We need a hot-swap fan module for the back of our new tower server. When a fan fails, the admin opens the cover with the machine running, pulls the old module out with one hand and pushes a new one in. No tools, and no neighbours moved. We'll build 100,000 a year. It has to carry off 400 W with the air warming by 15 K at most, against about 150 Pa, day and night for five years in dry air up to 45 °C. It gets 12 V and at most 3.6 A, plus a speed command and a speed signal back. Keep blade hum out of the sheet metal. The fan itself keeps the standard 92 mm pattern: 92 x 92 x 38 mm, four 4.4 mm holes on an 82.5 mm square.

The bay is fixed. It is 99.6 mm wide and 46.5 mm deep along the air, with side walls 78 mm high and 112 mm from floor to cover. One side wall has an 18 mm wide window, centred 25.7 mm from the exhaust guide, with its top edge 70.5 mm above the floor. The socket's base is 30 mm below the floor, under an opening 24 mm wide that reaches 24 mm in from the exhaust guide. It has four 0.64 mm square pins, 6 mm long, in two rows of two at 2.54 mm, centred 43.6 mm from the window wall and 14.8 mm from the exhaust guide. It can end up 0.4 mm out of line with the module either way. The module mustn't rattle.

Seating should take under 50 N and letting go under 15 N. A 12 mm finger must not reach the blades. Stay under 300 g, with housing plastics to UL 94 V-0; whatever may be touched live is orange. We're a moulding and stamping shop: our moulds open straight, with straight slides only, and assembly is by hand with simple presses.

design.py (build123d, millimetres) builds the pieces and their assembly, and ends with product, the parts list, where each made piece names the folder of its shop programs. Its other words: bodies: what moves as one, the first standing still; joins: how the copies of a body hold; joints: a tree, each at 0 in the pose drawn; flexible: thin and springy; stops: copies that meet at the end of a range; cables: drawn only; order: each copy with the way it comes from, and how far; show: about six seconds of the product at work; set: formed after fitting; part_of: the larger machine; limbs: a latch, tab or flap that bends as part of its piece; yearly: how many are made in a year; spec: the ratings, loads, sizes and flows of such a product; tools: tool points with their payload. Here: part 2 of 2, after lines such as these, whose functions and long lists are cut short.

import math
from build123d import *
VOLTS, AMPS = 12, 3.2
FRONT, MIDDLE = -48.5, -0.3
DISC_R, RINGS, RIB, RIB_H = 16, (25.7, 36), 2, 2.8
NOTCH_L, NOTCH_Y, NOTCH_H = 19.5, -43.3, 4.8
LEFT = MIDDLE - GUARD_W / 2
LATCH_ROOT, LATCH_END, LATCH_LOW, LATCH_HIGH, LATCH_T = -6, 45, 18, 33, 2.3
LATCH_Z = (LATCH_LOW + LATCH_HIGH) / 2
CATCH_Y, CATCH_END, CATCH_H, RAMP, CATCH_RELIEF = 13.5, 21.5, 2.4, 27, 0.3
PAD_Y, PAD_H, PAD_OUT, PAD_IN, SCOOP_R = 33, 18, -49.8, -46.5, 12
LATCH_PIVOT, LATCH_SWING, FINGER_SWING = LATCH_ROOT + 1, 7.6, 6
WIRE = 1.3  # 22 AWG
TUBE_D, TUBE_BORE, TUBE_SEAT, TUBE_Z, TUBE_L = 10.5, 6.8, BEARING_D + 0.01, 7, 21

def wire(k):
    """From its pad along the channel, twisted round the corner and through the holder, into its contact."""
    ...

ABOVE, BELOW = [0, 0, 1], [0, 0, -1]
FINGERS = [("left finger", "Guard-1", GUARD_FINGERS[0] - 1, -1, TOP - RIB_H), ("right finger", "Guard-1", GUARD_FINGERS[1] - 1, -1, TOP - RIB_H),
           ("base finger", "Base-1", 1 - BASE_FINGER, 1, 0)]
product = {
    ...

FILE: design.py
    "joins": [
        ["Guard-1", "Base-1", "snap"], ["Plug housing-1", "Base-1", "snap"],
        ["Isolator pin-1", "Fan frame-1", "snap"], ["Isolator pin-2", "Fan frame-1", "snap"],
        ["Isolator pin-1", "Guard-1", "snap"], ["Isolator pin-2", "Base-1", "snap"],
        *[[f"Isolator bush-{k}", "Fan frame-1", "press"] for k in range(1, 7)],
        *[[f"Contact-{k}", "Plug housing-1", "snap"] for k in (1, 2, 3, 4)],
        ["Part label-1", "Guard-1", "glue"], ["Hub label-1", "Fan frame-1", "glue"],
        ["Fan frame-1", "Bearing tube-1", "overmould"], ["Wound stator-1", "Bearing tube-1", "glue"], ["Driver board-1", "Wound stator-1", "solder"],
        *[[f"Bearing outer ring-{k}", "Bearing tube-1", "glue"] for k in (1, 2)],
        ["Impeller-1", "Shaft-1", "overmould"], ["Rotor cup-1", "Impeller-1", "press"], ["Impeller-1", "Rotor cup-1", "stake"],
        ["Magnet ring-1", "Rotor cup-1", "glue"], ["Clip-1", "Shaft-1", "snap"],
        ["Balance putty-1", "Impeller-1", "glue"], ["Balance putty-2", "Magnet ring-1", "glue"],
    ],
    "joints": [{"name": "spin", "type": "hinge", "on": "carrier", "moves": "rotor", "at": [0, 0, TUBE_Z], "axis": BELOW}],
    "stops": [{"joint": "latch", "at": LATCH_SWING, "between": ["latch", "Fan frame-1"]}],
    "limbs": [  # latch and fingers bend all along their length, not at a hinge
        {"name": "latch", "of": "Guard-1", "at": [LEFT + LATCH_T / 2, LATCH_PIVOT, LATCH_Z], "axis": BELOW, "range": [0, LATCH_SWING],
         "box": [[LEFT - CATCH_H - 1, LATCH_PIVOT, LATCH_Z - PAD_H / 2 - 1], [PAD_IN + 1, LATCH_END + 1, LATCH_Z + PAD_H / 2 + 1]]},
        *[{"name": name, "of": half, "at": [root, FRONT + 1.1, low + RIB_H / 2], "axis": [0, 0, way], "range": [0, FINGER_SWING],
           "box": [[min(root, root + 17 * way), FRONT - 2, low - 0.5], [max(root, root + 17 * way), NOTCH_Y - 1, low + RIB_H + 0.5]]}
          for name, half, root, way, low in FINGERS]],
    "cables": [{"d": WIRE, "finish": f"{colour} plastic", "through": wire(k)} for k, colour in enumerate(("red", "yellow", "blue", "black"))],
    "order": [
        {"group": "fan", "steps": [
            {"put": ["Bearing tube-1"]},
            {"put": ["Fan frame-1"], "from": BELOW, "travel": 30},  # it is moulded round the tube
            {"group": "motor", "steps": [
                {"put": ["Wound stator-1"]},
                {"put": ["Driver board-1"], "from": BELOW, "travel": 15}]},
            {"put": ["@motor"], "from": ABOVE, "travel": 40},
            {"put": ["Bearing outer ring-1", "Bearing inner ring-1"], "from": BELOW, "travel": 15},
            {"put": ["Bearing outer ring-2", "Bearing inner ring-2"], "from": ABOVE, "travel": 25},
            {"group": "rotor", "steps": [
                {"put": ["Shaft-1"]},
                {"put": ["Impeller-1"], "from": ABOVE, "travel": 30},  # it is moulded round the shaft
                {"put": ["Rotor cup-1"], "from": BELOW, "travel": 40},  # then the studs are staked
                {"put": ["Magnet ring-1"], "from": BELOW, "travel": 30},
                # the rotor is spun and balanced to G6.3 (0.5 g mm) in two planes: in the rim's pockets, and in the cup behind the magnet
                {"put": ["Balance putty-1"], "from": BELOW, "travel": 15},
                {"put": ["Balance putty-2"], "path": [[5, 0, 0], [0, 0, -35]]},
                {"put": ["Preload spring-1"], "from": BELOW, "travel": 30}]},
            {"put": ["@rotor"], "from": ABOVE, "travel": 45},
            {"put": ["Clip-1"], "path": [[-3.8, 0, 0], [0, 0, -10]]},
            {"put": ["Hub label-1"], "from": BELOW, "travel": 10},
            {"put": [f"Isolator bush-{k}" for k in (1, 2, 3)], "from": ABOVE, "travel": 10},
            {"put": [f"Isolator bush-{k}" for k in (4, 5, 6)], "from": BELOW, "travel": 10}]},
        {"group": "plug", "steps": [
            {"put": ["Plug housing-1"]},
            {"put": [f"Contact-{k}" for k in (1, 2, 3, 4)], "from": [0, 1, 0], "travel": 15}]},
        {"group": "guard", "steps": [
            {"put": ["Guard-1"]},
            {"put": ["Isolator pin-1"], "from": ABOVE, "travel": 25}]},
        {"put": ["Base-1"]},
        {"put": ["Isolator pin-2"], "from": BELOW, "travel": 25},
        {"put": ["@fan"], "from": ABOVE, "travel": 50},  # the pin's barb is pulled through the flange by its tail
        {"put": ["@plug"], "from": ABOVE, "travel": 20},
        {"put": ["@guard"], "from": ABOVE, "travel": 45},
        {"put": ["Part label-1"], "from": [-1, 0, 0], "travel": 10},
    ],
    "show": [{"move": {"latch": LATCH_SWING, **{f[0]: FINGER_SWING for f in FINGERS}}, "seconds": 0.8},
             {"move": {"latch": 0, **{f[0]: 0 for f in FINGERS}}, "seconds": 0.5},
             {"move": {"spin": 1800}, "seconds": 5, "steady": True}],
    "spec": {
        "volts": VOLTS, "watts": 39, "grams": 240, "mates": [["Fan frame-1", "fan 92"]],
        "swap": {"pull": [0, 1, 0], "grip": "Guard-1", "release": "latch", "tools": False},
        "air": {"in": ABOVE, "watts": 400, "rise": 15},
        "amps": {"Contact-1": AMPS, "Contact-4": AMPS},
    },
}
